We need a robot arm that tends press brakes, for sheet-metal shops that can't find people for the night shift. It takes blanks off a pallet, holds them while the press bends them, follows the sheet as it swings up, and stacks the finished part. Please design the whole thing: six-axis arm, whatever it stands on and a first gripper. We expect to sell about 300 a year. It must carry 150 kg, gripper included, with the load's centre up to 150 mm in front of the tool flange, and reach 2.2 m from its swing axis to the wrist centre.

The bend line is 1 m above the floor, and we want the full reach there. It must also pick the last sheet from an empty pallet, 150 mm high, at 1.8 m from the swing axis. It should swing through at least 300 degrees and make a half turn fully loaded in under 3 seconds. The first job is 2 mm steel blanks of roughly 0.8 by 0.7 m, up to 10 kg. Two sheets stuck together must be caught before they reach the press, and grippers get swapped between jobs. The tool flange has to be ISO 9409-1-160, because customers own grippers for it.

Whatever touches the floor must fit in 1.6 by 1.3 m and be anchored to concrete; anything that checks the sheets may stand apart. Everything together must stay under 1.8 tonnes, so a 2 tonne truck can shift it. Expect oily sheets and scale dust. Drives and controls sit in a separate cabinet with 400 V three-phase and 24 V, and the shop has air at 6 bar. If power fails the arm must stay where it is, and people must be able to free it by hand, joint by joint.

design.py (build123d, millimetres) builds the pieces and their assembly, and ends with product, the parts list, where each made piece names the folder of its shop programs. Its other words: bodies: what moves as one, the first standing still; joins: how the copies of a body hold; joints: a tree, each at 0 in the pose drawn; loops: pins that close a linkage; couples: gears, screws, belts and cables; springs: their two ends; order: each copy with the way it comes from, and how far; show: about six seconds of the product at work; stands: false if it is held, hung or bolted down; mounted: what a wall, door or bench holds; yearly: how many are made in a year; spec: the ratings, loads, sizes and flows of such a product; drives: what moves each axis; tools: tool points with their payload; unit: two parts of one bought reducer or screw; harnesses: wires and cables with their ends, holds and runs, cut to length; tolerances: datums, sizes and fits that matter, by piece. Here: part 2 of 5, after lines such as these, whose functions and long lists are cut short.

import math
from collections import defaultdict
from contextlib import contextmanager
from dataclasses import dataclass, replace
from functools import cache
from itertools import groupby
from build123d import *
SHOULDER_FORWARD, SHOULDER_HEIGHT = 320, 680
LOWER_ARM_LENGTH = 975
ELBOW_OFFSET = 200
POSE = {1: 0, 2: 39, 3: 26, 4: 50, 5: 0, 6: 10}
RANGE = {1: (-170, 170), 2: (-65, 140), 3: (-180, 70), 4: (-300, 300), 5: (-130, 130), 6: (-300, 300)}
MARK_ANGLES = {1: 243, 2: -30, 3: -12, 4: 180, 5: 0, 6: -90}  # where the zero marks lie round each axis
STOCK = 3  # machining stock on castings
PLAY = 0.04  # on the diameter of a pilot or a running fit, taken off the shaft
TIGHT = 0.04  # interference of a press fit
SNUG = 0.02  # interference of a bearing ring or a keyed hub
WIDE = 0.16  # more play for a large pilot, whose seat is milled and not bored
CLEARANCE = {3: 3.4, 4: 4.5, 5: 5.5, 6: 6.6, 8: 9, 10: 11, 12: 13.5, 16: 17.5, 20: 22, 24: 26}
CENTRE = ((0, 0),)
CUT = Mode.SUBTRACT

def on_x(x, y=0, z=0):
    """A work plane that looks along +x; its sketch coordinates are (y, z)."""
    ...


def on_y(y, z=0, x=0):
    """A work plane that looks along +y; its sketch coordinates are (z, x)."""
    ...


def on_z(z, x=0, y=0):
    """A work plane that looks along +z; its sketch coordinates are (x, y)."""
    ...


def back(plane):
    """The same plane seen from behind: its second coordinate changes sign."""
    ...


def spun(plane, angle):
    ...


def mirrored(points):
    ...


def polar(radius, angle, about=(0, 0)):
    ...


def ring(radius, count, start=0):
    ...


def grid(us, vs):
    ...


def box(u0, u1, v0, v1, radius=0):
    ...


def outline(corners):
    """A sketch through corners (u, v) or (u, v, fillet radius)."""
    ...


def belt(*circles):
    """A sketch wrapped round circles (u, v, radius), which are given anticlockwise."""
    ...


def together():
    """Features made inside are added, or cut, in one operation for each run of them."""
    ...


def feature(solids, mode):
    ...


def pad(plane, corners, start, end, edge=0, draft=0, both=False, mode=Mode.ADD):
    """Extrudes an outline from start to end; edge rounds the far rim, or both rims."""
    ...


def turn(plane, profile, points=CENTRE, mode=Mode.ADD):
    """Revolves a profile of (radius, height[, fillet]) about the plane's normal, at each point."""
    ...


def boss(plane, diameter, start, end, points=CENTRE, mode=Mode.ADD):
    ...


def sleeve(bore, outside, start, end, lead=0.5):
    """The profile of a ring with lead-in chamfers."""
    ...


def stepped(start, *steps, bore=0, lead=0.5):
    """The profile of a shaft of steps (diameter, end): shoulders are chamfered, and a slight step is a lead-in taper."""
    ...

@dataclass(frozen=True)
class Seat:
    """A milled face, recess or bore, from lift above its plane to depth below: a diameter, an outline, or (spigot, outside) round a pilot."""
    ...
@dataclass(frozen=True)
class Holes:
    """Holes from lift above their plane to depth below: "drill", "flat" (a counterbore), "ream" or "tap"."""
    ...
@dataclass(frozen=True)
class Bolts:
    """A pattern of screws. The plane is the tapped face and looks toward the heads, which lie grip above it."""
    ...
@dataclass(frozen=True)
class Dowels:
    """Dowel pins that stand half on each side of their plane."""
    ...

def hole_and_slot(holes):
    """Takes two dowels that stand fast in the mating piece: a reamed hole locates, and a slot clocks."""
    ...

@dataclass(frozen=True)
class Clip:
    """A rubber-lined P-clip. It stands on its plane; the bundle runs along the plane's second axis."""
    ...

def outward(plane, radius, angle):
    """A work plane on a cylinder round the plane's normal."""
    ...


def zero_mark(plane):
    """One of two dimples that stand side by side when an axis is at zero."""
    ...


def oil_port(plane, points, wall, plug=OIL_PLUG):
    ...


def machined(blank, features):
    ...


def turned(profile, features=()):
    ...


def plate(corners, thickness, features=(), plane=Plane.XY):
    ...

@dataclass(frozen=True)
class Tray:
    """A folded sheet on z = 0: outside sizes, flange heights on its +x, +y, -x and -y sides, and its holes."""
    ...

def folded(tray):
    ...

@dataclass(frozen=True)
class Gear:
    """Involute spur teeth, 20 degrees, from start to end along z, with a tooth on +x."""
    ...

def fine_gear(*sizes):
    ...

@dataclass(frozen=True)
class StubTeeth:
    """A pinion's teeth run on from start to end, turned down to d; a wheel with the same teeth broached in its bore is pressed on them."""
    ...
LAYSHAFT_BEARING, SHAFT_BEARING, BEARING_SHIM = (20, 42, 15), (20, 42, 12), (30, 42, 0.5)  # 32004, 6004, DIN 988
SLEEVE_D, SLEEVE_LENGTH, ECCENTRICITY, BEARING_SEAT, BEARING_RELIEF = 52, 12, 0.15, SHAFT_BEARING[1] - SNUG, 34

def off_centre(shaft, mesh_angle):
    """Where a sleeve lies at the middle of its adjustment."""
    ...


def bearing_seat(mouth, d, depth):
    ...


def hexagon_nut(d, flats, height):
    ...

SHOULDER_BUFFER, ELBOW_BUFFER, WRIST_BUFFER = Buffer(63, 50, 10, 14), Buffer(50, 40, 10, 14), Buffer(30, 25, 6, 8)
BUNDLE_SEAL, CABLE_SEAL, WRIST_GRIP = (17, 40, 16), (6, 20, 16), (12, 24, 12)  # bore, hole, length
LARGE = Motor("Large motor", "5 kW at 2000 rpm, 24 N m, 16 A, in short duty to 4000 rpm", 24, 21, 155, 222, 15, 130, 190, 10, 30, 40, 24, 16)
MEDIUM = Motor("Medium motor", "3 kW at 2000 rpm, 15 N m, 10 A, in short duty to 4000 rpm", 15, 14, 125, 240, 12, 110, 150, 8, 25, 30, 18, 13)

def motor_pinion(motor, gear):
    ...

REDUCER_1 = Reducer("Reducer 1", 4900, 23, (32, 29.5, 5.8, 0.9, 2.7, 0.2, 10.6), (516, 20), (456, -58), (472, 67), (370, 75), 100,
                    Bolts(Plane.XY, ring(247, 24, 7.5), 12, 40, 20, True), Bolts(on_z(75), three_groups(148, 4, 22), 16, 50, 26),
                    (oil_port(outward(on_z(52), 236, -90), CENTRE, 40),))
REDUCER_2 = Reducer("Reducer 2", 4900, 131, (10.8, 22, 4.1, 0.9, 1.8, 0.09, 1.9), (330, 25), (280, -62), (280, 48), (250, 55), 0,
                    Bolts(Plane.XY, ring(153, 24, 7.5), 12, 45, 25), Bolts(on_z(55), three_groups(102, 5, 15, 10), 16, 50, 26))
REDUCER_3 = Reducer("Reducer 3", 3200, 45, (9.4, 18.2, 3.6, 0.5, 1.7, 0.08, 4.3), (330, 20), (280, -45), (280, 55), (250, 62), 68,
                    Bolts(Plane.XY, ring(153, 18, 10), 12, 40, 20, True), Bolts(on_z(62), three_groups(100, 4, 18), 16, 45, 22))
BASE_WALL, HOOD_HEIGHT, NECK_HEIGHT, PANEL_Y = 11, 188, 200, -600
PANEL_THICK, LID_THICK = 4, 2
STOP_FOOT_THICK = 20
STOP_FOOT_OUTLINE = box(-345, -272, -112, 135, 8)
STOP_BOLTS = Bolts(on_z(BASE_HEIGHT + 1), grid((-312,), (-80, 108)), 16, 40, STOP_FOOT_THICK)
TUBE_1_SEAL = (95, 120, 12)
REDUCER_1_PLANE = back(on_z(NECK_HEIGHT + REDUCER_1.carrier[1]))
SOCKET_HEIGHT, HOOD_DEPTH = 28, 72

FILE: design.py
def make_cable_hood(code):
    with BuildPart() as hood:
        pad(Plane.XY, box(-46, 46, -21.5, 21.5, 8), 0, HOOD_DEPTH, edge=5, draft=1.5)
        pad(Plane.XY, ring(19, 6), HOOD_DEPTH - 4, HOOD_DEPTH + 12)
        turn(on_z(HOOD_DEPTH), [(0, 0), (16, 0), (16, 28, 5), (0, 28)])
        boss(Plane.XY, 4.2, 0, 15, code, CUT)
    return hood.part


def make_air_bulkhead():
    with BuildPart() as union:
        boss(Plane.XY, 16, -22, 18)
        pad(Plane.XY, ring(22 / math.sqrt(3), 6), 0, 5)
        boss(Plane.XY, 6, -22, 18, mode=CUT)
    return union.part


def make_bulkhead_nut():
    return hexagon_nut(16, 22, 6)


STOP_POST_PLANE, STOP_POST_THICK = on_x(-337), 40
STOP_POST_FOOT = STOP_BOLTS.plane.origin.Z + STOP_FOOT_THICK
STOP_POST_OUTLINE = [(-42, STOP_POST_FOOT), (72, STOP_POST_FOOT), (22, 265, 80), (22, 332, 5), (-15, 332, 8), (-95, 286, 5), (-90, 270, 5), (-42, 258, 20)]


def make_stop_foot():
    return plate(STOP_FOOT_OUTLINE, STOP_FOOT_THICK, [STOP_BOLTS.clear()], STOP_BOLTS.plane)


def make_stop_post():
    return plate(STOP_POST_OUTLINE, STOP_POST_THICK)


# ================================================================ Frame, in the base's coordinates
RING_FACE, DECK_UNDER, DECK = REDUCER_1_PLANE.origin.Z, 375, 430
RIBS, RIB_RADIUS, RIB_HOLE_HEIGHT = 24, 286, 312
FRAME_RING = [(0, RING_FACE - STOCK), (266, RING_FACE - STOCK), (269, DECK_UNDER, 5), (292, DECK_UNDER), (291, 404, 10), (240, DECK - 2, 40), (0, DECK - 2)]
FRAME_ROOM = [(0, 260), (225, 260), (225, 308, 4), (256, 320, 8), (256, 398, 14), (228, 415, 30), (62, 415, 5), (62, 402), (45, 402), (45, 440), (0, 440)]
SHOULDER = (SHOULDER_FORWARD, SHOULDER_HEIGHT)
TOWER_LEFT, TOWER_RIGHT = -140, -50
PINION_1, WHEEL_1 = Gear(2, 22, 68, 92), Gear(2, 180, -85, -65)
PINION_2, WHEEL_2 = Gear(2, 18, 73, 99), Gear(2, 36, -90, -68)
MOTOR_1_AT = polar(PINION_1.radius + WHEEL_1.radius, 176)
MOTOR_2_AT = (SHOULDER_FORWARD, SHOULDER_HEIGHT - PINION_2.radius - WHEEL_2.radius)
MOTOR_1_PLANE = spun(back(on_z(DECK, *MOTOR_1_AT)), -90)
MOTOR_2_PLANE = spun(on_x(-215, *MOTOR_2_AT), -90)
REDUCER_2_PLANE = on_x(TOWER_RIGHT, *SHOULDER)
COVER_2_PLANE = back(on_x(TOWER_LEFT, *MOTOR_2_AT))
COVER_2_BOLTS = Bolts(COVER_2_PLANE, ring(187, 14, 90 / 7), 10, 35, 20, True)
COVER_2_DOWELS = Dowels(COVER_2_PLANE, ring(186, 2))
TOWER_CIRCLES = [(*SHOULDER, 205), (135, 760, 25), (135, 402, 25), (250, 402, 25), (*MOTOR_2_AT, 203)]
BALANCER_X, TRUNNION = 170, (-285, 706)
CHEEK_GAP, CHEEK, CHEEK_FACE, CHEEK_TOP = 360, 40, -235, 794
CHEEK_X = [BALANCER_X + side * (CHEEK_GAP + CHEEK) / 2 for side in (-1, 1)]
LEFT_WALL = [(-102, 130), (-102, -30, 90), (-48, -200), (-32, -200), (-88, -27, 75), (-88, 130)]
LEFT_WALL_SIDE = [(-210, 410), (135, 410), (135, 790), (20, 748, 150), (-210, 748)]
BUTTRESSES = [[(-225, 410), (-300, 410), (-295, 470, 40), (-240, 610), (-225, 610)], [(-225, 410), (-280, 410), (-280, 570, 25), (-240, 610), (-225, 610)]]
REAR_DECK = [(-48, -300, 10), (388, -282, 10), (388, 132, 10), (-48, 132)]
RIGHT_CHEEK = [(-225, 410), (130, 410), (130, 655), (-70, 655, 60), (-195, 785), (-225, 785)]
WALL_PAD_PLANE = Plane((-85, -76, 650), (0, 0, 1), polar(1, 197.5))
BLOCK_BOLTS = Bolts(back(on_y(CHEEK_FACE - TRUNNION[0])), ((-68, 0), (68, 0)), 16, 55, 30, True)
BLOCK_PLANES = [on_z(TRUNNION[1], x, TRUNNION[0]) for x in CHEEK_X]
STOP_LUG_ANGLE, STOP_LUG = 2.6, [(270, 380), (410, 380), (410, 312, 6), (270, 312)]
# One abutment behind the hub carries both buffers of axis 2, which the arm's lugs meet just beyond its range
OVERRUN, STOP_2_RADIUS, STOP_2_X, STOP_2_END = 2, 224, -17, 16
STOP_2_ANGLES = {-1: 195, 1: 236}
STOPS_2 = [SHOULDER_BUFFER.facing(spun(on_x(STOP_2_X, *SHOULDER), angle), STOP_2_RADIUS, side) for side, angle in STOP_2_ANGLES.items()]
ABUTMENT_2 = [(*polar(SHOULDER_BUFFER.height, angle - 90 * side, polar(STOP_2_RADIUS + reach, angle)), 3) for side, angle in STOP_2_ANGLES.items() for reach in (-35 * side, 35 * side)]
# The recess for the boards is on the right cheek
RECESS_FLOOR, RECESS_RIM, RECESS_TOP = 364, 452, 659
RECESS_OUTLINE, RECESS_ROOM = box(-160, 132, 415, RECESS_TOP - 2, 18), box(-144, 116, 431, RECESS_TOP - 18, 14)
RECESS_BOLTS = Bolts(on_x(RECESS_RIM), grid((-135, -14, 107), (423, 649)), 6, 12, PANEL_THICK, True)
BUNDLE_ENTRY = on_y(132, 530, 418)
CABLE_ENTRIES = [back(on_y(-160, z, 425)) for z in (525, 495)]
BUTTON_THREAD, BUTTON_DEPTH = (16, 1), 22
BUTTON_HOLES = Holes(RECESS_BOLTS.clear().plane, tuple((36 * k - 104, 452) for k in range(6)), BUTTON_THREAD[0] + 0.3, PANEL_THICK, through=True)
BOARD_COVER_CUTS = [RECESS_BOLTS.clear(), BUTTON_HOLES]
STANDOFF = 10
MEASURING_BOARD, BRAKE_BOARD, BOARD_THICK = (160, 90), (160, 64), 1.6
MEASURING_PLANE, BRAKE_PLANE = (on_x(RECESS_FLOOR + STANDOFF, 10, z) for z in (583, 490))
BATTERY_BOLTS = Bolts(on_x(RECESS_FLOOR, -108, 535), ((0, -52), (0, 52)), 4, 10, 3)
TUBE_1_BOLTS = Bolts(on_z(DECK), ring(56, 3, 90), 6, 16, 6)
ARM_STAY_THICK = 8
ARM_STAY_BOLTS = Bolts(on_z(RECESS_TOP), grid((385,), (50, 105)), 8, 20, ARM_STAY_THICK)
FRAME_CLIP = Clip(spun(on_z(495, 115, 60), -62), 32)
MOTOR_CLIP = Clip(spun(on_z(DECK + 15, -175, 148), 90), 22)
WALL_CLIPS = [Clip(Plane((-72, y, 700), (0, side, 0), (-1, 0, 0)), 6) for y, side in ((-169, 1), (-183, -1))]


def board_bolts(size, plane=Plane.XY):
    return Bolts(plane, grid((6 - size[0] / 2, 0, size[0] / 2 - 6), (6 - size[1] / 2, size[1] / 2 - 6)), 4, 8, BOARD_THICK)


STANDOFF_HOLES = [Holes(plane.offset(-STANDOFF), board_bolts(size).points, 4, 8, "tap")
                  for size, plane in ((MEASURING_BOARD, MEASURING_PLANE), (BRAKE_BOARD, BRAKE_PLANE))]
RIB_HOLES = [Holes(Plane(Rot(0, 0, 360 * (k + 0.5) / RIBS) * on_x(RIB_RADIUS, 0, RIB_HOLE_HEIGHT).location), CENTRE, 12, 16, "tap") for k in range(RIBS)]
LIFT_BOLTS = Bolts(back(on_x(-296, 20, 398)), grid((-58, 58), (0,)), 16, 20, 0)  # they close the holes for the transport bracket
TOWER_BOLT = Bolts(on_z(SHOULDER_HEIGHT + 207, -105, SHOULDER_FORWARD), CENTRE, 12, 16, 0, True)  # it closes the lifting eye's hole
CALIBRATION_BOLT = Bolts(outward(on_z(260), 283, 232.5), CENTRE, 10, 10, 0)  # it guards the hole for the calibration pin, in a lug under a rib
FRAME_OIL = oil_port(on_z(DECK - 2), ((-120, -150),), 13)  # filled here, to the level plug, and drained at the foot of the reducer
FRAME_OIL_LEVEL = oil_port(outward(on_z(358), 269, 90), CENTRE, 14)
FRAME_MARKS = [zero_mark(outward(on_z(RING_FACE + 6), 266.3, MARK_ANGLES[1])), zero_mark(on_x(TOWER_RIGHT - 2, *polar(192, MARK_ANGLES[2], SHOULDER)))]
FRAME_JIG_HOLES = [*RIB_HOLES, LIFT_BOLTS.tapped(), TOWER_BOLT.tapped(), CALIBRATION_BOLT.tapped(12), *STOPS_2, FRAME_OIL_LEVEL, *FRAME_MARKS,
                   Holes(WALL_PAD_PLANE.offset(12), grid((-46, 0, 46), (20,)), 6, 10, "tap"),
                   Holes(BUNDLE_ENTRY, CENTRE, *BUNDLE_SEAL[1:], through=True), *(Holes(plane, CENTRE, *CABLE_SEAL[1:], through=True) for plane in CABLE_ENTRIES)]
FRAME_CUTS = [
    Seat(REDUCER_1_PLANE, 540), Seat(REDUCER_1_PLANE, REDUCER_1.spigot[0] + WIDE, 40, fit=True), REDUCER_1.case_bolts.on(REDUCER_1_PLANE).tapped(),
    Seat(REDUCER_2_PLANE, 338), Seat(REDUCER_2_PLANE, REDUCER_2.spigot[0] + WIDE, 36, fit=True),
    REDUCER_2.case_bolts.on(REDUCER_2_PLANE).tapped(),
    Seat(COVER_2_PLANE, 420), COVER_2_BOLTS.tapped(), COVER_2_DOWELS.below(),
    Seat(back(MOTOR_1_PLANE), box(-78, 78, -78, 78, 9)), *LARGE.seat(MOTOR_1_PLANE, 36, 60),
    Seat(on_z(DECK), 129), Seat(on_z(DECK), TUBE_1_SEAL[0], 30, fit=True), TUBE_1_BOLTS.tapped(), FRAME_OIL,
    *(Seat(BLOCK_BOLTS.on(plane).plane, box(-90, 100, -32, 32)) for plane in BLOCK_PLANES),
    *(BLOCK_BOLTS.on(plane).tapped() for plane in BLOCK_PLANES),
    Seat(RECESS_BOLTS.plane, box(-170, 140, 405, 670)), RECESS_BOLTS.tapped(), *STANDOFF_HOLES, BATTERY_BOLTS.tapped(),
    Seat(ARM_STAY_BOLTS.plane, box(355, 415, 22, 132)), ARM_STAY_BOLTS.tapped(18),
    *(clip.bolts.tapped() for clip in (FRAME_CLIP, MOTOR_CLIP, *WALL_CLIPS)),
]


@cache
def frame_casting():
    with BuildPart() as wall:
        pad(Plane.XY, LEFT_WALL, 400, 800)
        pad(on_x(0), LEFT_WALL_SIDE, -130, 0, mode=Mode.INTERSECT)
    with BuildPart() as rear_deck:
        pad(Plane.XY, REAR_DECK, DECK_UNDER, DECK - 3, edge=6)
        for rear, front in ((-270, -197), (-183, -107), (-93, 118)):  # the ribs between these pockets carry the right cheek
            pad(Plane.XY, box(-34, 374, rear, front, 10), DECK_UNDER, DECK - 15, mode=CUT)
    with BuildPart() as room:
        turn(Plane.XY, FRAME_ROOM)
        pad(MOTOR_1_PLANE, box(-80, 80, -80, 80, 12), 0, 32, mode=CUT)
    with BuildPart() as rib:
        pad(Plane.XY, box(255, RIB_RADIUS + 1, -15, 15, 6), DECK_UNDER + 1, RING_FACE + 10, edge=3, draft=1.5)
    with BuildPart() as frame:
        turn(Plane.XY, FRAME_RING)
        with PolarLocations(0, RIBS, 180 / RIBS):
            add(rib.part)
        add(rear_deck.part)
        pad(Plane(Rot(0, 0, STOP_LUG_ANGLE) * Plane.XZ.location), STOP_LUG, -13, 13)
        pad(back(MOTOR_1_PLANE), box(-80, 80, -80, 80, 12), DECK_UNDER - DECK + 1, -1)
        pad(back(MOTOR_1_PLANE), box(-77, 77, -77, 77, 10), -2, STOCK)
        pad(LIFT_BOLTS.plane, box(-80, 80, -22, 22, 8), -36, 0)
        pad(CALIBRATION_BOLT.plane, [(-14, -14, 13), (45, -12), (45, 12), (-14, 14, 13)], -12, 0)
        boss(on_z(DECK), 126, -5, STOCK)
        # the tower that carries reducer 2
        pad(on_x(0), belt(*TOWER_CIRCLES), TOWER_LEFT + 2, TOWER_RIGHT - 2, edge=10, both=True)
        boss(COVER_2_PLANE, 400, -14, STOCK)
        boss(TOWER_BOLT.plane, 30, -6, 0)
        boss(REDUCER_2_PLANE, 334, -5, STOCK)
        pad(on_x(0, *SHOULDER), ABUTMENT_2, TOWER_RIGHT - 20, STOP_2_END)
        # the cheeks that carry the balancer
        add(wall.part)
        pad(WALL_PAD_PLANE, box(-62, 62, -34, 34, 14), -6, 12, edge=6)
        turn(back(on_x(LEFT_WALL[0][0], 40, 710)), [(0, -2), (22, -2), (19, 4, 2), (0, 4)])
        turn(back(on_x(CHEEK_X[0], -216, 532)), [(0, 0), (17, 0), (15, 27, 4), (0, 27)])
        pad(on_x(0), RIGHT_CHEEK, CHEEK_X[1] - CHEEK / 2 + 1, RECESS_FLOOR)
        for x, buttress in zip(CHEEK_X, BUTTRESSES):
            pad(Plane.XY, box(x - CHEEK / 2, x + CHEEK / 2, CHEEK_FACE - STOCK, CHEEK_FACE + 45, 5), TRUNNION[1] - 88, CHEEK_TOP, edge=4, both=True)
            pad(Plane.XY, box(x - 17, x + 17, CHEEK_FACE + 2, CHEEK_FACE + 40, 8), 410, TRUNNION[1])
            pad(on_x(x), buttress, -10, 14)
        pad(on_x(0), RECESS_OUTLINE, RECESS_FLOOR - 12, RECESS_RIM + STOCK)
        pad(ARM_STAY_BOLTS.plane, box(366, 404, 34, 120, 8), -10, STOCK)
        # seats of the cable clips
        pad(FRAME_CLIP.plane, box(-12, 38, -11, 11, 8), -75, 0)
        pad(MOTOR_CLIP.plane, box(-12, 34, -11, 11, 8), -35, 0)
        pad(on_x(WALL_CLIPS[0].plane.origin.X), box(-210, -142, 687, 713, 8), 0, 26)
        add(room.part, mode=CUT)
        pad(on_x(0), belt((*SHOULDER, 168), (142, 524, 20), (*MOTOR_2_AT, 168)), TOWER_LEFT + 26, TOWER_RIGHT - 34, edge=8, both=True, mode=CUT)
        boss(REDUCER_2_PLANE, REDUCER_2.spigot[0] - 2 * STOCK, -45, 10, mode=CUT)
        boss(COVER_2_PLANE, 300, -40, 10, mode=CUT)
        boss(on_x(0, 148, 459), 44, TOWER_LEFT - 5, TOWER_RIGHT + 5, mode=CUT)  # cable way to motors 1 and 2
        pad(on_x(0), RECESS_ROOM, RECESS_FLOOR, RECESS_RIM + 10, mode=CUT)
    return frame.part


def make_frame():
    return machined(frame_casting(), FRAME_CUTS + FRAME_JIG_HOLES)


def make_swing_pinion():
    return motor_pinion(LARGE, PINION_1)


def make_shoulder_pinion():
    return motor_pinion(LARGE, PINION_2)


CABLE_TUBE_1 = stepped(NECK_HEIGHT - 22, (TUBE_1_SEAL[0] - WIDE, DECK), (124, DECK + TUBE_1_BOLTS.grip), bore=85, lead=1)


def make_cable_tube():
    return turned(CABLE_TUBE_1, [TUBE_1_BOLTS.clear()])


COVER_2_SEAT = TOWER_LEFT - MOTOR_2_PLANE.origin.X
COVER_2 = [(150, -STOCK), (197, -STOCK), (196, 16, 5), (138, 22, 8), (134, 48, 10), (112, 52, 6), (110, COVER_2_SEAT + STOCK), (27, COVER_2_SEAT + STOCK),
           (27, 58), (72, 58, 6), (78, 42, 5), (120, 36, 6), (124, 9, 6), (148, 6, 3)]
COVER_2_OIL = oil_port(COVER_2_PLANE.offset(COVER_2_SEAT), ring(94, 2, 90), 38)
COVER_2_CUTS = [Seat(back(COVER_2_PLANE), 420), *hole_and_slot(COVER_2_DOWELS.above()), Seat(back(MOTOR_2_PLANE), 230), *LARGE.seat(MOTOR_2_PLANE, 18, 60),
                *COVER_2_BOLTS.sunk(STOCK + 1), COVER_2_OIL]


@cache
def shoulder_cover_casting():
    with BuildPart() as cover:
        turn(COVER_2_PLANE, COVER_2)
        turn(COVER_2_PLANE, [(0, -STOCK), (16, -STOCK), (15, COVER_2_BOLTS.grip + 2, 3), (0, COVER_2_BOLTS.grip + 2)], COVER_2_BOLTS.points)
    return cover.part


def make_shoulder_cover():
    return machined(shoulder_cover_casting(), COVER_2_CUTS)


def make_board_cover():
    return plate(RECESS_OUTLINE, PANEL_THICK, BOARD_COVER_CUTS, RECESS_BOLTS.plane)


def make_brake_button():
    """A sealed push button, sunk in a guard collar, with a socket at its back."""
    r = BUTTON_THREAD[0] / 2
    return turned([(0, -BUTTON_DEPTH), (r - 1, -BUTTON_DEPTH), (r - 1, -14), (r, -13), (r, 0), (11, 0), (11, 7, 1), (7.5, 7), (7.5, 2), (7, 2), (7, 5, 1), (0, 5)])


def bare_board(size):
    return plate(box(-size[0] / 2, size[0] / 2, -size[1] / 2, size[1] / 2), BOARD_THICK, [replace(board_bolts(size).clear(), d=4.3)])


def make_measuring_board():
    return bare_board(MEASURING_BOARD)


def make_brake_release_board():
    return bare_board(BRAKE_BOARD)


def make_battery():
    with BuildPart() as battery:
        pad(Plane.XY, box(-18, 18, -42, 42, 6), 0, 22, edge=4)
        pad(Plane.XY, box(-8, 8, -59, 59, 6), 0, BATTERY_BOLTS.grip)
        replace(BATTERY_BOLTS, plane=Plane.XY).clear().cut()
    return battery.part


# The stay holds the harness on axis 2, so that it only twists
ARM_STAY_CLIP = Clip(spun(on_z(RECESS_TOP + ARM_STAY_THICK, 270, SHOULDER_FORWARD), -90), 26, 10)
ARM_STAY_OUTLINE = [(366, 34, 8), (404, 34, 8), (404, 140, 30), (290, 275, 30), (290, 335, 8), (250, 335, 8), (250, 260, 30), (366, 125, 30)]
ARM_STAY_CUTS = [ARM_STAY_BOLTS.clear(), ARM_STAY_CLIP.bolts.tapped(ARM_STAY_THICK)]


def make_harness_stay():
    return plate(ARM_STAY_OUTLINE, ARM_STAY_THICK, ARM_STAY_CUTS, ARM_STAY_BOLTS.plane)


# ================================================================ Balancer: z runs from the trunnions toward the crank pin
CRANK = polar(80, 190)  # the pin on the lower arm, (y, z)
CRANK_NOW = polar(80, 190 - POSE[2], SHOULDER)
ROD_REACH = math.dist(CRANK_NOW, TRUNNION)
PIN_D, BUSH_D, BUSH_LENGTH = 40, 44, 40
SPRING_SEAT, DRUM_JOINT, DRUM_END, NOSE = 195, -155, -445, 262
SPRING_STEP = 10  # the inner spring lies so much further forward; the steps in piston and housing centre both springs
WIPER, TAIL_BUSH = (40, 50, 7), (60, 65, 40)  # the rod runs in a bush in the nose, the piston's tail in a bush in the guide
ROD_D, ROD_LENGTH, EYE_LENGTH = 40, 745, 80
PISTON_FACE = ROD_REACH - EYE_LENGTH - ROD_LENGTH
SPRING_LENGTH = round(SPRING_SEAT - PISTON_FACE, 2)
OUTER_SPRING, INNER_SPRING = (32, 266, 7.75, 600), (24, 194, 10.5, 605)  # wire, outside diameter, active coils, free length: 18 to 40 kN together
BALANCER_HOUSING = [(160, DRUM_JOINT - STOCK), (197.5, DRUM_JOINT - STOCK), (197, DRUM_JOINT + 16, 3), (173, DRUM_JOINT + 16, 4), (169, 70, 400), (153, 212, 30),
                    (62, 250, 15), (58, NOSE + STOCK - 1), (19, NOSE + STOCK), (19, SPRING_SEAT + SPRING_STEP), (99, SPRING_SEAT + SPRING_STEP), (100, SPRING_SEAT),
                    (135, SPRING_SEAT), (137, 180), (147, 176), (161, 70, 390)]
DRUM_BOLTS = Bolts(on_z(DRUM_JOINT), tuple(polar(188, side + step) for side, step in grid((0, 90, 180, 270), (-8, 0, 8))), 8, 40, 16, True)
DRUM_DOWELS = Dowels(DRUM_BOLTS.plane, ring(186, 2, 45))
DRUM_FLANGE = 28
TRUNNION_PLANES = [on_x(CHEEK_GAP / 2 - 0.2), back(on_x(0.2 - CHEEK_GAP / 2))]
TRUNNION_DEPTH = 40
BALANCER_HOUSING_CUTS = [Seat(back(DRUM_BOLTS.plane), 410), replace(DRUM_BOLTS.clear(), plane=back(DRUM_BOLTS.plane)), DRUM_DOWELS.above(),
                         Seat(on_z(NOSE), 130), Seat(on_z(NOSE), *WIPER[1:], fit=True), Seat(on_z(NOSE - WIPER[2]), BUSH_D, NOSE - WIPER[2] - SPRING_SEAT - SPRING_STEP + 1, fit=True),
                         *(cut for plane in TRUNNION_PLANES for cut in (Seat(plane, 110), Seat(plane, PIN_D, TRUNNION_DEPTH, fit=True)))]
DRUM = [(172, DRUM_JOINT + STOCK), (198, DRUM_JOINT + STOCK), (197, DRUM_JOINT - DRUM_FLANGE, 3), (181, DRUM_JOINT - DRUM_FLANGE, 3), (175, DRUM_END + 2, 20), (100, DRUM_END + 1),
        (98, DRUM_END - STOCK), (42, DRUM_END - STOCK), (43, DRUM_END + 18, 3), (95, DRUM_END + 18, 4), (102, DRUM_END + 10, 4), (167, DRUM_END + 10, 12)]
DRUM_SEAM = [(178, DRUM_JOINT - 20), (182.7, DRUM_JOINT - 20), (176.5, DRUM_END + 0.5, 21.5), (106, DRUM_END - 0.4), (106, DRUM_END + 4), (172, DRUM_END + 5, 17)]
GUIDE_BOLTS = Bolts(back(on_z(DRUM_END)), ring(80, 8), 8, 16, 4, True)
GUIDE_END, GUIDE_END_D = DRUM_END - 52, 86
GUIDE_MOUTH = DRUM_END + 127  # off its crank, the piston rests on this face, 2.6 past its stroke, with its tail 3 short of the cap
GUIDE_CAP_BOLTS = Bolts(back(on_z(GUIDE_END)), ring(37.5, 3, 90), 4, 8, 3, True)
GUIDE_CAP_CUTS = [GUIDE_CAP_BOLTS.clear(), replace(GUIDE_CAP_BOLTS.clear(), points=CENTRE)]  # the middle hole vents the room behind the piston's tail
GUIDE_CUTS = [*GUIDE_BOLTS.sunk(6), GUIDE_CAP_BOLTS.tapped()]
GUIDE_SPIGOT, TAIL_D, TAIL_END = 92, TAIL_BUSH[0], -192
DRUM_CUTS = [Seat(DRUM_BOLTS.plane, 440), DRUM_BOLTS.tapped(DRUM_FLANGE), *hole_and_slot(DRUM_DOWELS.below()),
             Seat(GUIDE_BOLTS.plane, 210), Seat(GUIDE_BOLTS.plane, GUIDE_SPIGOT, 19, fit=True), GUIDE_BOLTS.tapped(18)]
ROD_GUIDE = [(TAIL_D / 2 + 2, GUIDE_END), (GUIDE_END_D / 2, GUIDE_END), (56, DRUM_END - 10), (93, DRUM_END - 10), (95, DRUM_END - 8), (95, DRUM_END),
             ((GUIDE_SPIGOT - PLAY) / 2, DRUM_END), ((GUIDE_SPIGOT - PLAY) / 2, DRUM_END + 18), (40, DRUM_END + 26), (40, GUIDE_MOUTH), (TAIL_BUSH[1] / 2 + 1, GUIDE_MOUTH),
             (TAIL_BUSH[1] / 2, GUIDE_MOUTH - 1), (TAIL_BUSH[1] / 2, GUIDE_MOUTH - TAIL_BUSH[2] - 0.5), (TAIL_D / 2 + 1, GUIDE_MOUTH - TAIL_BUSH[2] - 1.5), (TAIL_D / 2 + 1, GUIDE_END + 1)]
PISTON_BOLT = Bolts(back(Plane.XY), CENTRE, 20, 120, 85)
PISTON = [(18, TAIL_END), (TAIL_D / 2 - 1, TAIL_END), ((TAIL_D - PLAY) / 2, TAIL_END + 1), ((TAIL_D - PLAY) / 2, -16), (136, -16), (136, 0), (100, 0), (100, SPRING_STEP - 1), (99, SPRING_STEP),
          (71.5, SPRING_STEP), (71.5, 24), (69.5, 26), (ROD_D / 2 + 1, 26), (ROD_D / 2 + PLAY / 2, 25), (ROD_D / 2 + PLAY / 2, 0), (11, 0), (11, -PISTON_BOLT.grip), (18, -PISTON_BOLT.grip)]
ROD_HOLES = [PISTON_BOLT.tapped(), Holes(on_z(ROD_LENGTH), CENTRE, 20, 39, "tap")]
EYE_PLANE, EYE_OUTLINE = on_x(-BUSH_LENGTH / 2), belt((0, 0, 42), (-22, 6 - EYE_LENGTH, 6), (22, 6 - EYE_LENGTH, 6))
EYE_CUTS = [Seat(on_x(BUSH_LENGTH / 2), BUSH_D, BUSH_LENGTH, fit=True), Holes(back(on_z(-EYE_LENGTH)), CENTRE, 20, 39, "tap")]


@cache
def balancer_housing_casting():
    with BuildPart() as housing:
        turn(Plane.XY, BALANCER_HOUSING)
        for plane in TRUNNION_PLANES:
            turn(plane, [(0, -44), (50, -44, 6), (56, -18, 10), (46, STOCK - 1), (0, STOCK + 1)])
        pad(on_y(0), box(62, 108, -16, 16, 8), -162, -192, edge=4, draft=5)  # lifting lug
    return housing.part


def make_balancer_housing():
    return machined(balancer_housing_casting(), BALANCER_HOUSING_CUTS)


@cache
def balancer_drum_casting():
    with BuildPart() as drum:
        turn(Plane.XY, DRUM)
        for angle in (0, 180):
            pad(Plane(Rot(0, 0, angle) * Plane.XZ.location), DRUM_SEAM, -2, 2)
        pad(Plane.XY, [(-60, -204, 8), (60, -204, 8), (60, -168), (25, -176), (-25, -176), (-60, -168)], DRUM_JOINT + STOCK, DRUM_JOINT - DRUM_FLANGE, draft=2)  # pads for the press tool
        pad(Plane.XY, [(-62, 164), (-30, 172), (30, 172), (62, 164), (62, 189, 4), (-62, 189, 4)], DRUM_END + 50, DRUM_END + 6)
    return drum.part


def make_balancer_drum():
    return machined(balancer_drum_casting(), DRUM_CUTS)


def make_rod_guide():
    return turned(ROD_GUIDE, GUIDE_CUTS)


def make_guide_cap():
    return turned(box(0, GUIDE_END_D / 2, GUIDE_END - GUIDE_CAP_BOLTS.grip, GUIDE_END), GUIDE_CAP_CUTS)


def make_piston():
    return turned(PISTON)


def make_piston_rod():
    return turned(box(0, ROD_D / 2, 0, ROD_LENGTH), ROD_HOLES)


def make_rod_eye():
    return plate(EYE_OUTLINE, BUSH_LENGTH, EYE_CUTS, EYE_PLANE)


def coil_spring(wire, outside, *_):
    return turned(box(outside / 2 - wire, outside / 2, 0, SPRING_LENGTH))


def make_outer_spring():
    return coil_spring(*OUTER_SPRING)


def make_inner_spring():
    return coil_spring(*INNER_SPRING)


# One pin serves the two trunnions and the crank: pressed in below z = 0, a journal above, and a cap screwed on its end.
PIVOT_PIN = stepped(1 - TRUNNION_DEPTH, (PIN_D + TIGHT, 0), (PIN_D - PLAY, BUSH_LENGTH + 0.4), lead=1)
PIN_BOLT = Bolts(on_z(BUSH_LENGTH + 0.4), CENTRE, 10, 20, 5, True)
PIN_CAP = sleeve(CLEARANCE[10], 64, 0, PIN_BOLT.grip)


def make_pivot_pin():
    return turned(PIVOT_PIN, [PIN_BOLT.tapped()])


def make_pin_cap():
    return turned(PIN_CAP)


BLOCK_FOOT = CHEEK_FACE - TRUNNION[0]
BLOCK_OUTLINE = [(BLOCK_FOOT + STOCK, -86), (BLOCK_FOOT + STOCK, 86), (18, 86, 6), (18, 50, 4), (-52, 50, 42), (-52, -50, 42), (18, -50, 4), (18, -86, 6)]
BLOCK_CUTS = [Seat(on_y(BLOCK_FOOT), box(-95, 95, -30, 30)), Seat(on_x(CHEEK / 2), box(-60, 60, -95, 95)), Seat(on_x(CHEEK / 2), BUSH_D, CHEEK + STOCK, fit=True),
              Seat(back(on_x(-CHEEK / 2)), box(-60, 60, -95, 95)), *BLOCK_BOLTS.sunk(STOCK + 1)]


@cache
def trunnion_block_casting():
    with BuildPart() as block:
        for side in (1, -1):
            pad(on_x(0), BLOCK_OUTLINE, 0, side * (CHEEK / 2 + STOCK), draft=1.5)
    return block.part


def make_trunnion_block():
    return machined(trunnion_block_casting(), BLOCK_CUTS)


# ================================================================ Lower arm: axis 2 is x, axis 3 lies at z = 975
# Sections: height, left side, right side, rear, front. The arm is cranked to the right and bowed forward to clear the balancer.
ARM_ROWS = [(40, -36, 100, -172, 172), (140, -21, 140, -118, 160), (250, 5, 222, -48, 150), (360, 56, 290, -16, 148), (470, 112, 346, -22, 146),
            (580, 164, 396, -44, 138), (690, 194, 422, -68, 128), (800, 198, 420, -98, 128), (900, 198, 404, -138, 142), (960, 198, 398, -156, 156)]
ARM_WALL, ARM_CROWN, ARM_CORNER = 9, 6, 24
HUB_2_FACE, HUB_3_LEFT, HUB_3_FACE, CRANK_FACE = 105, 190, 402, BALANCER_X - BUSH_LENGTH / 2 - 0.2
HUB_2_PLANE = on_x(TOWER_RIGHT)
REDUCER_3_PLANE = on_x(150)
HUB_3_PLANE = on_x(REDUCER_3_PLANE.origin.X, 0, LOWER_ARM_LENGTH)
ARM_BOLTS_2, ARM_BOLTS_3 = REDUCER_2.output_bolts.on(HUB_2_PLANE), REDUCER_3.output_bolts.on(HUB_3_PLANE)
HUB_2 = [(0, -45), (182, -45, 4), (186, 30, 200), (182, HUB_2_FACE - 2, 20), (152, HUB_2_FACE - 2), (150, HUB_2_FACE + STOCK), (0, HUB_2_FACE + STOCK)]
HUB_2_SKIRT = [(0, -60), (171, -60), (170, -8, 3), (147, -8), (144, -1), (0, -1)]
HUB_2_ROOM = [(0, 33), (172, 33, 10), (171, 88, 10), (133, 88, 3), (133, 160), (0, 160)]
HUB_3 = [(0, HUB_3_LEFT), (166, HUB_3_LEFT, 8), (170, 295, 400), (166, HUB_3_FACE - 2, 15), (149, HUB_3_FACE - 2), (147, HUB_3_FACE + STOCK), (0, HUB_3_FACE + STOCK)]
HUB_3_SKIRT = [(0, 180), (145, 180), (144, 206.5, 2), (0, 206.5)]
HUB_3_ROOM = [(0, 200), (36, 200), (36, 236), (157, 236, 10), (159, 295, 400), (156, 386, 10), (131, 386, 3), (131, 440), (0, 440)]
HUB_3_THICK = 6
HUB_3_BOLTS = Bolts(on_x(HUB_3_FACE, 0, LOWER_ARM_LENGTH), ring(139, 6), 6, 16, HUB_3_THICK, True)
CRANK_PLANE = on_x(CRANK_FACE, *CRANK)
TUBE_3_SEAL = (64, 80, 8)
# Two lugs on the hub meet the buffers of axis 2; two horns on the head carry those of axis 3, for a lug on the arm housing
SHOULDER_LUG = [(175, 0, 0), (250, 0, 4), (250, 28, 14), (140, 105, 0)]
ELBOW_LUG_ANGLE, ELBOW_LUG_HALF, ELBOW_LUG_END, STOP_3_RADIUS, STOP_3_X = MARK_ANGLES[3], 22, 194, 198, 170
ELBOW_HORN, ELBOW_HORN_THICK = [(163, 145), (198, 145, 6), (224, 158, 6), (224, 200, 20), (140, 262), (118, 262), (118, 193), (163, 193)], 44
STOP_3_PLANES = {side: spun(on_x(0, 0, LOWER_ARM_LENGTH), ELBOW_LUG_ANGLE - RANGE[3][side > 0] - side * OVERRUN) for side in (-1, 1)}
STOPS_3 = [ELBOW_BUFFER.facing(plane.offset(STOP_3_X), STOP_3_RADIUS, side, ELBOW_LUG_HALF) for side, plane in STOP_3_PLANES.items()]
ARM_MARKS = [zero_mark(outward(on_x(-36), 182.5, MARK_ANGLES[2])), zero_mark(outward(on_x(204, 0, LOWER_ARM_LENGTH), 166.5, MARK_ANGLES[3]))]
HATCH_PLANE = Plane((104, 62, 474), (math.sin(math.radians(26.5)), 0, math.cos(math.radians(26.5))), (-math.cos(math.radians(26.5)), 0, math.sin(math.radians(26.5))))
HATCH_THICK, HATCH_OUTLINE = 6, box(-78, 78, -56, 56, 16)
HATCH_BOLTS = Bolts(HATCH_PLANE, grid((-64, 64), (-42, 42)), 8, 16, HATCH_THICK, True)
HATCH_POST = 60
ARM_CLIP = Clip(spun(back(HATCH_PLANE), 90).offset(HATCH_POST), 26)
ARM_EARTH_BOLT = Bolts(Plane(back(HATCH_PLANE).location * Pos(-15, -20)), CENTRE, 6, 8, 1.6)
GAUGE_BOLT = Bolts(back(on_y(-170, LOWER_ARM_LENGTH, 305)), CENTRE, 8, 16, 8)
VALVE_BOX_PLANE, BOX_SHEET, BRACKET_SHEET = on_x(458, -10, 625), 1.5, 6
VALVE_BOX_BOLTS = Bolts(Plane.XY, grid((5, 85), (20, 150)), 8, 20, BOX_SHEET + BRACKET_SHEET)
VALVE_INLET = (45, 85)
LOWER_ARM_CUTS = [
    Seat(back(ARM_BOLTS_2.plane).offset(3), 286), Seat(back(ARM_BOLTS_2.plane).offset(3), REDUCER_2.carrier[0] + WIDE, 3, fit=True),
    Seat(back(ARM_BOLTS_3.plane).offset(3), 284, lift=5), Seat(back(ARM_BOLTS_3.plane).offset(3), REDUCER_3.carrier[0] + WIDE, 3, fit=True),
    Seat(back(ARM_BOLTS_3.plane), TUBE_3_SEAL[1], TUBE_3_SEAL[2], fit=True),
    *STOPS_3, *ARM_MARKS,
    Seat(CRANK_PLANE, 84), Seat(CRANK_PLANE, PIN_D, TRUNNION_DEPTH, fit=True),
    *ARM_BOLTS_2.sunk(STOCK), *ARM_BOLTS_3.sunk(STOCK),
    Seat(HUB_3_BOLTS.plane, 302, lift=22), HUB_3_BOLTS.tapped(16),
    Seat(VALVE_BOX_PLANE, 44, points=VALVE_BOX_BOLTS.points), VALVE_BOX_BOLTS.on(VALVE_BOX_PLANE).tapped(),
    Seat(GAUGE_BOLT.plane, box(-38, 38, -38, 38)), GAUGE_BOLT.tapped(12),
    Seat(HATCH_PLANE, box(-90, 90, -68, 68)), HATCH_BOLTS.tapped(),
]

def arm_body(wall):
    """The arm between its hubs, or the room inside it: a crowned box section with a crest along its front and rear faces."""
    sections = []
    for k, (z, left, right, rear, front) in enumerate(ARM_ROWS):
        before, after = ARM_ROWS[max(k - 1, 0)], ARM_ROWS[min(k + 1, len(ARM_ROWS) - 1)]
        inset = [wall * math.hypot(1, (after[i] - before[i]) / (after[0] - before[0])) for i in range(5)]
        left, right, rear, front = left + inset[1], right - inset[2], rear + inset[3], front - inset[4]
        x, c, r = (left + right) / 2, ARM_CROWN, ARM_CORNER - wall
        corners = [(left + c / 2, rear + c, r), (x, rear, 60), (right - c / 2, rear + c, r), (right - c / 2, front - c, r), (x, front, 60), (left + c / 2, front - c, r)]
        sections.append(outline(corners).face().moved(Pos(0, 0, z)))
    with BuildPart() as body:
        loft(sections)
    return body.part


@cache
def lower_arm_casting():
    elbow = on_x(0, 0, LOWER_ARM_LENGTH)
    with BuildPart() as room:
        add(arm_body(ARM_WALL))
        boss(on_x(0), 366, -60, 35, mode=CUT)
        boss(elbow, 326, 180, 238, mode=CUT)
        boss(elbow, 298, 384, 420, mode=CUT)
        turn(on_x(0), HUB_2_ROOM)
        turn(elbow, HUB_3_ROOM)
        pad(HATCH_PLANE, box(-78, 78, -56, 56, 16), -24, 0, mode=CUT)
        pad(HATCH_PLANE, box(-50, 50, -42, 42, 18), -30, 10)
    with BuildPart() as arm:
        add(arm_body(0))
        turn(on_x(0), HUB_2)
        turn(elbow, HUB_3)
        for side, angle in STOP_2_ANGLES.items():
            pad(spun(on_x(0), angle + RANGE[2][side > 0] + side * OVERRUN), [(u, side * v, r) for u, v, r in SHOULDER_LUG], -44, STOP_2_END)
        pad(HATCH_PLANE, box(-80, 80, -58, 58, 18), -18, STOCK)
        pad(GAUGE_BOLT.plane, box(-28, 28, -28, 28, 6), -8, STOCK)
        turn(VALVE_BOX_PLANE, [(0, -60), (19, -60), (15, STOCK), (0, STOCK)], VALVE_BOX_BOLTS.points)
        add(room.part, mode=CUT)
        for side, plane in STOP_3_PLANES.items():
            foot = ELBOW_LUG_HALF + ELBOW_BUFFER.height
            pad(Plane(plane.origin, plane.x_dir, -plane.y_dir), ELBOW_HORN, side * foot, side * (foot + ELBOW_HORN_THICK))
        turn(on_x(0), HUB_2_SKIRT, mode=CUT)
        turn(elbow, HUB_3_SKIRT, mode=CUT)
        turn(CRANK_PLANE, [(0, -125), (38, -125), (35, STOCK), (0, STOCK)])
        pad(spun(on_x(0), 190), [(100, -10), (176, -10), (176, 10), (100, 10)], 25, 98)  # ties the crank boss to the rim
        boss(VALVE_BOX_PLANE, 40, -75, 0, (VALVE_INLET,), CUT)
    return arm.part


def make_lower_arm():
    return machined(lower_arm_casting(), LOWER_ARM_CUTS)


HATCH_POST_HOLE = Holes(ARM_CLIP.bolts.plane.offset(-HATCH_POST), CENTRE, 6, HATCH_THICK, "tap", True)
HATCH_CUTS = [HATCH_BOLTS.clear(), HATCH_POST_HOLE, ARM_EARTH_BOLT.tapped(HATCH_THICK)]


def make_arm_hatch():
    return plate(HATCH_OUTLINE, HATCH_THICK, HATCH_CUTS, HATCH_PLANE)


GAUGE_OUTLINE = box(-25, 25, -25, 25, 5)


def make_calibration_cover():
    return plate(GAUGE_OUTLINE, GAUGE_BOLT.grip, [GAUGE_BOLT.clear()], GAUGE_BOLT.plane)


HOSE_D, HOSE_GUIDE = 42, 56  # the dress hose is clamped at the elbow and at the tool, and slides through two guides between
ELBOW_HOSE_CLIP = Clip(spun(on_x(HUB_3_FACE + HUB_3_THICK, -268, 965), POSE[2]), HOSE_D, 10)
ELBOW_COVER_CUTS = [HUB_3_BOLTS.clear(), ELBOW_HOSE_CLIP.bolts.tapped(HUB_3_THICK)]


def elbow_cover_outline():
    """A disc with an arm that carries the dress hose."""
    with BuildSketch() as cover:
        Circle(147)
        add(outline([(-110, -70), (-275, -42, 10), (-290, -10, 10), (-240, 42, 10), (-110, 20)]))
    return cover.sketch_local


def make_elbow_cover():
    return plate(elbow_cover_outline(), HUB_3_THICK, ELBOW_COVER_CUTS, HUB_3_BOLTS.plane)


# ---- Valve box, on its bracket on the arm's right side
BOX_SIZE, BOX_DEPTH = (230, 376), 160
LID_POSTS = grid((-98, 98), (-171, 171))
BOX_LID_BOLTS = Bolts(on_z(BOX_DEPTH), LID_POSTS, 6, 10, BOX_SHEET)
VALVE_BOLTS = Bolts(on_z(BRACKET_SHEET, -10, -90), grid((-70, 70), (-30, 30)), 5, 12, BOX_SHEET + 4)
BOX_OUTLET = Plane((-70, BOX_SIZE[1] / 2, 50), (1, 0, 0), (0, 1, 0))


def sheet_holes(t, *patterns):
    return tuple(Holes(on_z(t), points, d, t, through=True) for points, d in patterns)


VALVE_POINTS = tuple((u + VALVE_BOLTS.plane.origin.X, v + VALVE_BOLTS.plane.origin.Y) for u, v in VALVE_BOLTS.points)
VALVE_BOX = Tray(*BOX_SIZE, BOX_SHEET, (BOX_DEPTH - 3,) * 4,
                 (*sheet_holes(BOX_SHEET, (VALVE_BOX_BOLTS.points, 9), (LID_POSTS, 6.6), (VALVE_POINTS, 5.5), ((VALVE_INLET,), 40)),
                  Holes(BOX_OUTLET, CENTRE, 40, BOX_SHEET, through=True),
                  *(Holes(back(on_y(-BOX_SIZE[1] / 2, 95, x)), CENTRE, 6, BOX_SHEET, through=True) for x in (-80, 0, 80))))  # vents for the ejector's air
VALVE_LID = Tray(BOX_SIZE[0] + 5, BOX_SIZE[1] + 5, BOX_SHEET, (18,) * 4, sheet_holes(BOX_SHEET, (LID_POSTS, 6.6)))
BOX_BRACKET = Tray(BOX_SIZE[0] + 26, BOX_SIZE[1] + 26, BRACKET_SHEET, (0, 105, 42, 0),
                   (*sheet_holes(BRACKET_SHEET, (mirrored(VALVE_BOX_BOLTS.points), 9), (mirrored((VALVE_INLET,)), 52)), Seat(on_z(BRACKET_SHEET), box(-100, -20, -120, 40, 18), BRACKET_SHEET),
                    Holes(on_z(BRACKET_SHEET), LID_POSTS, 6, BRACKET_SHEET, "tap", True), Holes(on_z(BRACKET_SHEET), mirrored(VALVE_POINTS), 5, BRACKET_SHEET, "tap", True)))


def make_valve_box():
    return folded(VALVE_BOX)


def make_valve_box_lid():
    return folded(VALVE_LID)


def make_valve_box_bracket():
    return folded(BOX_BRACKET)


def make_grommet():
    return turned([(15, -5), (24, -5), (24, -BOX_SHEET), (20, -BOX_SHEET), (20, 0), (24, 0), (24, 3.5), (15, 3.5)])


def make_valve_island():
    """A vacuum ejector and the tool lock's valve on one manifold, its ports toward +y."""
    with BuildPart() as island:
        pad(Plane.XY, box(-80, 80, -40, 40, 4), 0, 4)
        pad(Plane.XY, box(-60, 60, -40, 40, 3), 0, 62)
        for x in (-45, -15, 15, 45):
            pad(Plane.XY, box(x - 13, x + 13, -38, 34, 3), 62, 95, edge=2)
        Holes(on_z(4), VALVE_BOLTS.points, CLEARANCE[5], 4, through=True).cut()
    return island.part


# ================================================================ Arm housing: axis 3 is x, axis 4 runs along y at z = 200
PINION_3, WHEEL_3 = Gear(1.5, 22, 30, 52), Gear(1.5, 112, -68, -50)
MOTOR_3_ANGLE, HOUSING_WALL_X = 235, 50
SLEEVE_SEAT = on_x(HOUSING_WALL_X + 20)
MOTOR_3_PLANE = spun(on_x(HOUSING_WALL_X, *polar(PINION_3.radius + WHEEL_3.radius, MOTOR_3_ANGLE)), MOTOR_3_ANGLE + 90)
# The gears of axis 4 are drawn along their shafts' z, which points rearward from the motor's seat
GEAR_WALL, GEAR_JOINT, GEAR_COVER_FACE, BARREL_FRONT = -165, -240, -305, 125
PINION_4, WHEEL_4A = fine_gear(1.25, 14, 30, 49, 0.3), fine_gear(1.25, 112, 31, 48, -0.3)
PINION_4B, WHEEL_4B = fine_gear(2, 14, 51, 96, 0.3), fine_gear(2, 122, 53, 93, -0.3)
SPLINE_4 = StubTeeth(PINION_4B, 26.5, 31, 29, PINION_4B.start)
TRAIN_ANGLE = 265
LAYSHAFT_AT = polar(PINION_4B.radius + WHEEL_4B.radius, TRAIN_ANGLE)
MOTOR_4_AT = polar(PINION_4.radius + WHEEL_4A.radius, TRAIN_ANGLE, LAYSHAFT_AT)


def on_axis_4(y, at=(0, 0)):
    return on_y(y, ELBOW_OFFSET + at[0], at[1])


def pear(inset):
    """The outline of the gear case."""
    return belt((0, 0, 152 - inset), (*MOTOR_4_AT, 112 - inset))


MOTOR_4_PLANE = spun(back(on_axis_4(GEAR_WALL, MOTOR_4_AT)), 180)
LAYSHAFT_PLANE = back(on_axis_4(GEAR_WALL, LAYSHAFT_AT))
TUBE_PLANE = back(on_axis_4(GEAR_WALL))
FRONT_BEARING, REAR_BEARING = (130, 180, 32), (100, 140, 25)  # 32926, 32920
JOURNAL, FRONT_JOURNAL, REAR_JOURNAL = SHAFT_BEARING[0] + SNUG / 2, FRONT_BEARING[0] + TIGHT, REAR_BEARING[0] + SNUG
FRONT_SEAL, REAR_SEAL = (150, 180, 12), (85, 110, 12)
FRONT_BEARING_Y, LAYSHAFT_ENDS = 80, (SPLINE_4.start - LAYSHAFT_BEARING[2], PINION_4B.end + LAYSHAFT_BEARING[2])
SLEEVE_4_PLANE, SLEEVE_4_MOUTHS = off_centre(LAYSHAFT_PLANE, -TRAIN_ANGLE), (25, 99)
GEAR_COVER_BOLTS = Bolts(back(on_axis_4(GEAR_JOINT)), mirrored((*(polar(141, a) for a in (-15, 35, 85, 135, 185)),
                                                              *(polar(101, a, MOTOR_4_AT) for a in (190, 240, 290, 340)))), 8, 35, 22, True)
GEAR_COVER_DOWELS = Dowels(GEAR_COVER_BOLTS.plane, mirrored((polar(141, 60), polar(101, 265, MOTOR_4_AT))))
UPPER_WEB = [(120, -150), (20, -150, 20), (-62, 70), (-45, 120), (120, 120)]
LOWER_WEB = [(130, -45), (90, -45, 20), (-118, 62), (-118, 110), (130, 110)]
HOUSING_CLIP = Clip(spun(back(on_z(13.5, -10, 0)), -90), 22)
WEB_CLIP = Clip(back(on_z(-12, -100, -166)), 14)
HOUSING_HOSE_CLIP = Clip(spun(on_z(ELBOW_OFFSET + 125, -20, -95), 90), HOSE_GUIDE)
JUNCTION_BOLTS = Bolts(back(on_z(62, -215, -200)), ((-20, 0), (20, 0)), 6, 16, 5, True)
# The wrist's own harness plugs into two sockets on a bracket under the barrel
PLUG_SHEET = 3
PLUG_PLANE, PLUG_BOLTS = back(on_z(70, -95, -12)), Bolts(Plane.XY, grid((50,), (-15, 15)), 6, 12, PLUG_SHEET)
WRIST_SOCKETS = {"power": (back(on_x(-65, -16, 30)), 22, "M17 12"), "signal": (back(on_x(-65, 17, 30)), 16, "M12 17")}
PLUG_BRACKET = Tray(130, 70, PLUG_SHEET, (0, 0, 48, 0), (PLUG_BOLTS.clear(), *(Holes(plane, CENTRE, d, PLUG_SHEET, through=True) for plane, d, _ in WRIST_SOCKETS.values())))
HOUSING_MARKS = [zero_mark(on_x(ELBOW_LUG_END, *polar(182, MARK_ANGLES[3]))), zero_mark(on_axis_4(BARREL_FRONT, polar(98, MARK_ANGLES[4])))]
HOUSING_OIL = oil_port(back(on_x(HOUSING_WALL_X + 4)), mirrored(polar(114, angle) for angle in (0, 290)), 21)
ANVIL_PORT = oil_port(on_axis_4(GEAR_WALL - 1, LAYSHAFT_AT), CENTRE, 12)  # a pin backs the layshaft through it while the outer cone is pressed on
HOUSING_CUTS = [
    Seat(REDUCER_3_PLANE, 338), Seat(REDUCER_3_PLANE, REDUCER_3.spigot[0] + WIDE, 47, fit=True), REDUCER_3.case_bolts.on(REDUCER_3_PLANE).tapped(),
    Seat(SLEEVE_SEAT, 76), Seat(SLEEVE_SEAT, TUBE_3_SEAL[0], 25, fit=True),
    Seat(back(MOTOR_3_PLANE), box(-75, 75, -75, 75, 12)), *MEDIUM.seat(MOTOR_3_PLANE, 25, 50),
    Seat(on_axis_4(BARREL_FRONT), 230), Seat(on_axis_4(BARREL_FRONT), FRONT_BEARING[1] - TIGHT, BARREL_FRONT - FRONT_BEARING_Y, fit=True),
    Seat(back(MOTOR_4_PLANE), box(-75, 75, -75, 75, 12), lift=12), *MEDIUM.seat(MOTOR_4_PLANE, 28, 40),
    Seat(GEAR_COVER_BOLTS.plane, box(-165, 165, -165, 340)), GEAR_COVER_BOLTS.tapped(), GEAR_COVER_DOWELS.below(),
    Seat(TUBE_PLANE.offset(REAR_BEARING[2]), REAR_BEARING[1] - TIGHT, REAR_BEARING[2], fit=True),
    *bearing_seat(SLEEVE_4_PLANE.offset(SLEEVE_4_MOUTHS[0]), SLEEVE_D, SLEEVE_4_MOUTHS[0] - LAYSHAFT_ENDS[0]), PLUG_BOLTS.on(PLUG_PLANE).tapped(), *HOUSING_MARKS,
    *(clip.bolts.tapped() for clip in (HOUSING_CLIP, WEB_CLIP, HOUSING_HOSE_CLIP)), JUNCTION_BOLTS.tapped(), HOUSING_OIL, ANVIL_PORT,
]


@cache
def arm_housing_casting():
    axis = on_axis_4(0)
    with BuildPart() as gear_room:
        pad(axis, pear(22), GEAR_JOINT - 10, GEAR_WALL - 12, edge=6)
        boss(axis, 168, GEAR_WALL - 25, GEAR_WALL, mode=CUT)
        boss(axis, 70, GEAR_WALL - 25, GEAR_WALL, (LAYSHAFT_AT,), CUT)
        pad(MOTOR_4_PLANE, box(-64, 64, -64, 64, 10), 0, 24, mode=CUT)
    with BuildPart() as housing, together():
        turn(axis, [(0, GEAR_WALL - 5), (118, GEAR_WALL - 5), (100, GEAR_WALL + 25, 40), (100, 55, 20), (108, 70, 10), (108, BARREL_FRONT + STOCK), (0, BARREL_FRONT + STOCK)])
        turn(on_x(0), [(0, HOUSING_WALL_X + 4), (150, HOUSING_WALL_X + 4, 16), (154, 108, 6), (168, 112, 5), (168, 150 + STOCK), (0, 150 + STOCK)])
        pad(axis, pear(0), GEAR_JOINT - STOCK, GEAR_WALL - 1, edge=12)
        pad(on_y(-172), UPPER_WEB, 0, 12)
        pad(on_y(88), LOWER_WEB, 0, 12)
        pad(MOTOR_3_PLANE, box(-65, 65, -65, 65, 12), -STOCK, 30)
        boss(on_x(HOUSING_WALL_X), 74, -STOCK, 10)
        pad(MOTOR_4_PLANE, box(-65, 65, -65, 65, 12), -STOCK, 10)
        pad(Plane(Rot(ELBOW_LUG_ANGLE, 0, 0) * Plane.YX.location),
            [(140, 70), (222, 120, 20), (222, ELBOW_LUG_END, 4), (173, ELBOW_LUG_END, 3), (173, 148), (140, 148)], -ELBOW_LUG_HALF, ELBOW_LUG_HALF)
        pad(PLUG_PLANE, box(38, 62, -26, 26, 8), -52, 0)
        pad(HOUSING_CLIP.plane, box(-12, 34, -11, 11, 8), -93, 0)
        pad(WEB_CLIP.plane, box(-12, 30, -11, 11, 8), -45, 0)
        pad(HOUSING_HOSE_CLIP.plane, box(-15, 50, -18, 18, 8), -35, 0)
        pad(JUNCTION_BOLTS.plane, box(-34, 34, -14, 14, 8), -20, 0)
        feature([gear_room.part], CUT)
        turn(axis, [(0, -200), (67, -200), (67, GEAR_WALL - STOCK), (63, GEAR_WALL - STOCK), (63, GEAR_WALL + 14, 3), (90, GEAR_WALL + 30, 15), (90, 55, 10),
                    (81, 66, 3), (81, FRONT_BEARING_Y + STOCK), (87, FRONT_BEARING_Y + STOCK), (87, 140), (0, 140)], mode=CUT)
        turn(on_x(0), [(0, 40), (29, 40), (29, 72), (126, 72, 8), (137, 100, 10), (137, 160), (0, 160)], mode=CUT)
    return housing.part


def make_arm_housing():
    return machined(arm_housing_casting(), HOUSING_CUTS)


def make_plug_bracket():
    return folded(PLUG_BRACKET)


def make_elbow_pinion():
    return motor_pinion(MEDIUM, PINION_3)


def make_roll_pinion():
    return motor_pinion(MEDIUM, PINION_4)


CABLE_TUBE_3 = stepped(-23, (TUBE_3_SEAL[0] + 2 * TIGHT, 0), (72, 4), (TUBE_3_SEAL[0] - PLAY, 160), bore=56, lead=1)


def make_elbow_sleeve():
    return turned(CABLE_TUBE_3)


DOME_BOLTS = Bolts(back(on_axis_4(GEAR_COVER_FACE)), ring(88, 4, 80), 6, 20, 10, True)
GEAR_COVER_OIL = oil_port(DOME_BOLTS.plane.offset(-2), mirrored(polar(50, angle, MOTOR_4_AT) for angle in (0, 180)), 16)
GEAR_COVER_CUTS = [
    Seat(on_axis_4(GEAR_JOINT), box(-165, 165, -340, 165)), *hole_and_slot(GEAR_COVER_DOWELS.above()),
    *bearing_seat(back(SLEEVE_4_PLANE.offset(SLEEVE_4_MOUTHS[1])), SLEEVE_D, LAYSHAFT_ENDS[1] + BEARING_SHIM[2] - SLEEVE_4_MOUTHS[1]),
    Seat(DOME_BOLTS.plane, 215), Seat(DOME_BOLTS.plane, REAR_SEAL[1], REAR_SEAL[2], fit=True), DOME_BOLTS.tapped(), *GEAR_COVER_BOLTS.sunk(30), GEAR_COVER_OIL,
]


@cache
def gear_cover_casting():
    axis = on_axis_4(0)
    with BuildPart() as room:
        pad(axis, pear(22), GEAR_JOINT + STOCK, GEAR_COVER_FACE + 18, edge=8, draft=4)
        turn(axis, [(0, -300), (41, -300), (37, GEAR_WALL - SLEEVE_4_MOUTHS[1]), (0, GEAR_WALL - SLEEVE_4_MOUTHS[1])], (LAYSHAFT_AT,), CUT)
    with BuildPart() as cover:
        pad(axis, pear(0), GEAR_JOINT + STOCK, GEAR_JOINT - 36, edge=10, draft=3)
        pad(axis, pear(16), GEAR_JOINT - 30, GEAR_COVER_FACE + 2, edge=12, draft=14)
        turn(axis, [(0, -290), (103, -290), (101, GEAR_COVER_FACE - STOCK), (0, GEAR_COVER_FACE - STOCK)])
        add(room.part, mode=CUT)
        turn(axis, [(0, -280), (48, -280), (46, -310), (0, -310)], mode=CUT)
    return cover.part


def make_gear_cover():
    return machined(gear_cover_casting(), GEAR_COVER_CUTS)


DOME = [(100, -STOCK), (96, 50, 24), (52, 84, 70), (0, 84), (0, 79), (50, 79, 65), (80, 52, 20), (82, -STOCK)]
DOME_SLOT_ANGLE = 125
DOME_CUTS = [Seat(back(DOME_BOLTS.plane), 210), *DOME_BOLTS.sunk(55)]


@cache
def cable_dome_casting():
    with BuildPart() as dome:
        turn(DOME_BOLTS.plane, DOME)
        pad(spun(DOME_BOLTS.plane, DOME_SLOT_ANGLE), box(62, 120, -19, 19, 10), 90, -STOCK - 1, draft=2, mode=CUT)
    return dome.part


def make_cable_dome():
    return machined(cable_dome_casting(), DOME_CUTS)


JUNCTION_BORE, JUNCTION_AT = 13, (-45, 30)


def make_junction_hood():
    """A bolted-on hood with a gland at each end, through which the cables of motor 4 pass."""
    with BuildPart() as hood:
        pad(Plane.XY, box(-32, 32, -50, 12, 5), 0, JUNCTION_BOLTS.grip)
        pad(on_x(0, *JUNCTION_AT), box(-24, 24, -27, 22, 7), -45, 45, edge=4, both=True)
        pad(on_x(0, *JUNCTION_AT), ring(16, 6), -62, 62)
        turn(on_x(0, *JUNCTION_AT), stepped(-63, (20, -8), (JUNCTION_BORE, 8), (20, 63)), mode=CUT)
        replace(JUNCTION_BOLTS, plane=Plane.XY).clear().cut()
    return hood.part


# ---- The turning tube, along z from the rear bearing's shoulder; z points rearward
WRIST_JOINT = 500  # from axis 3
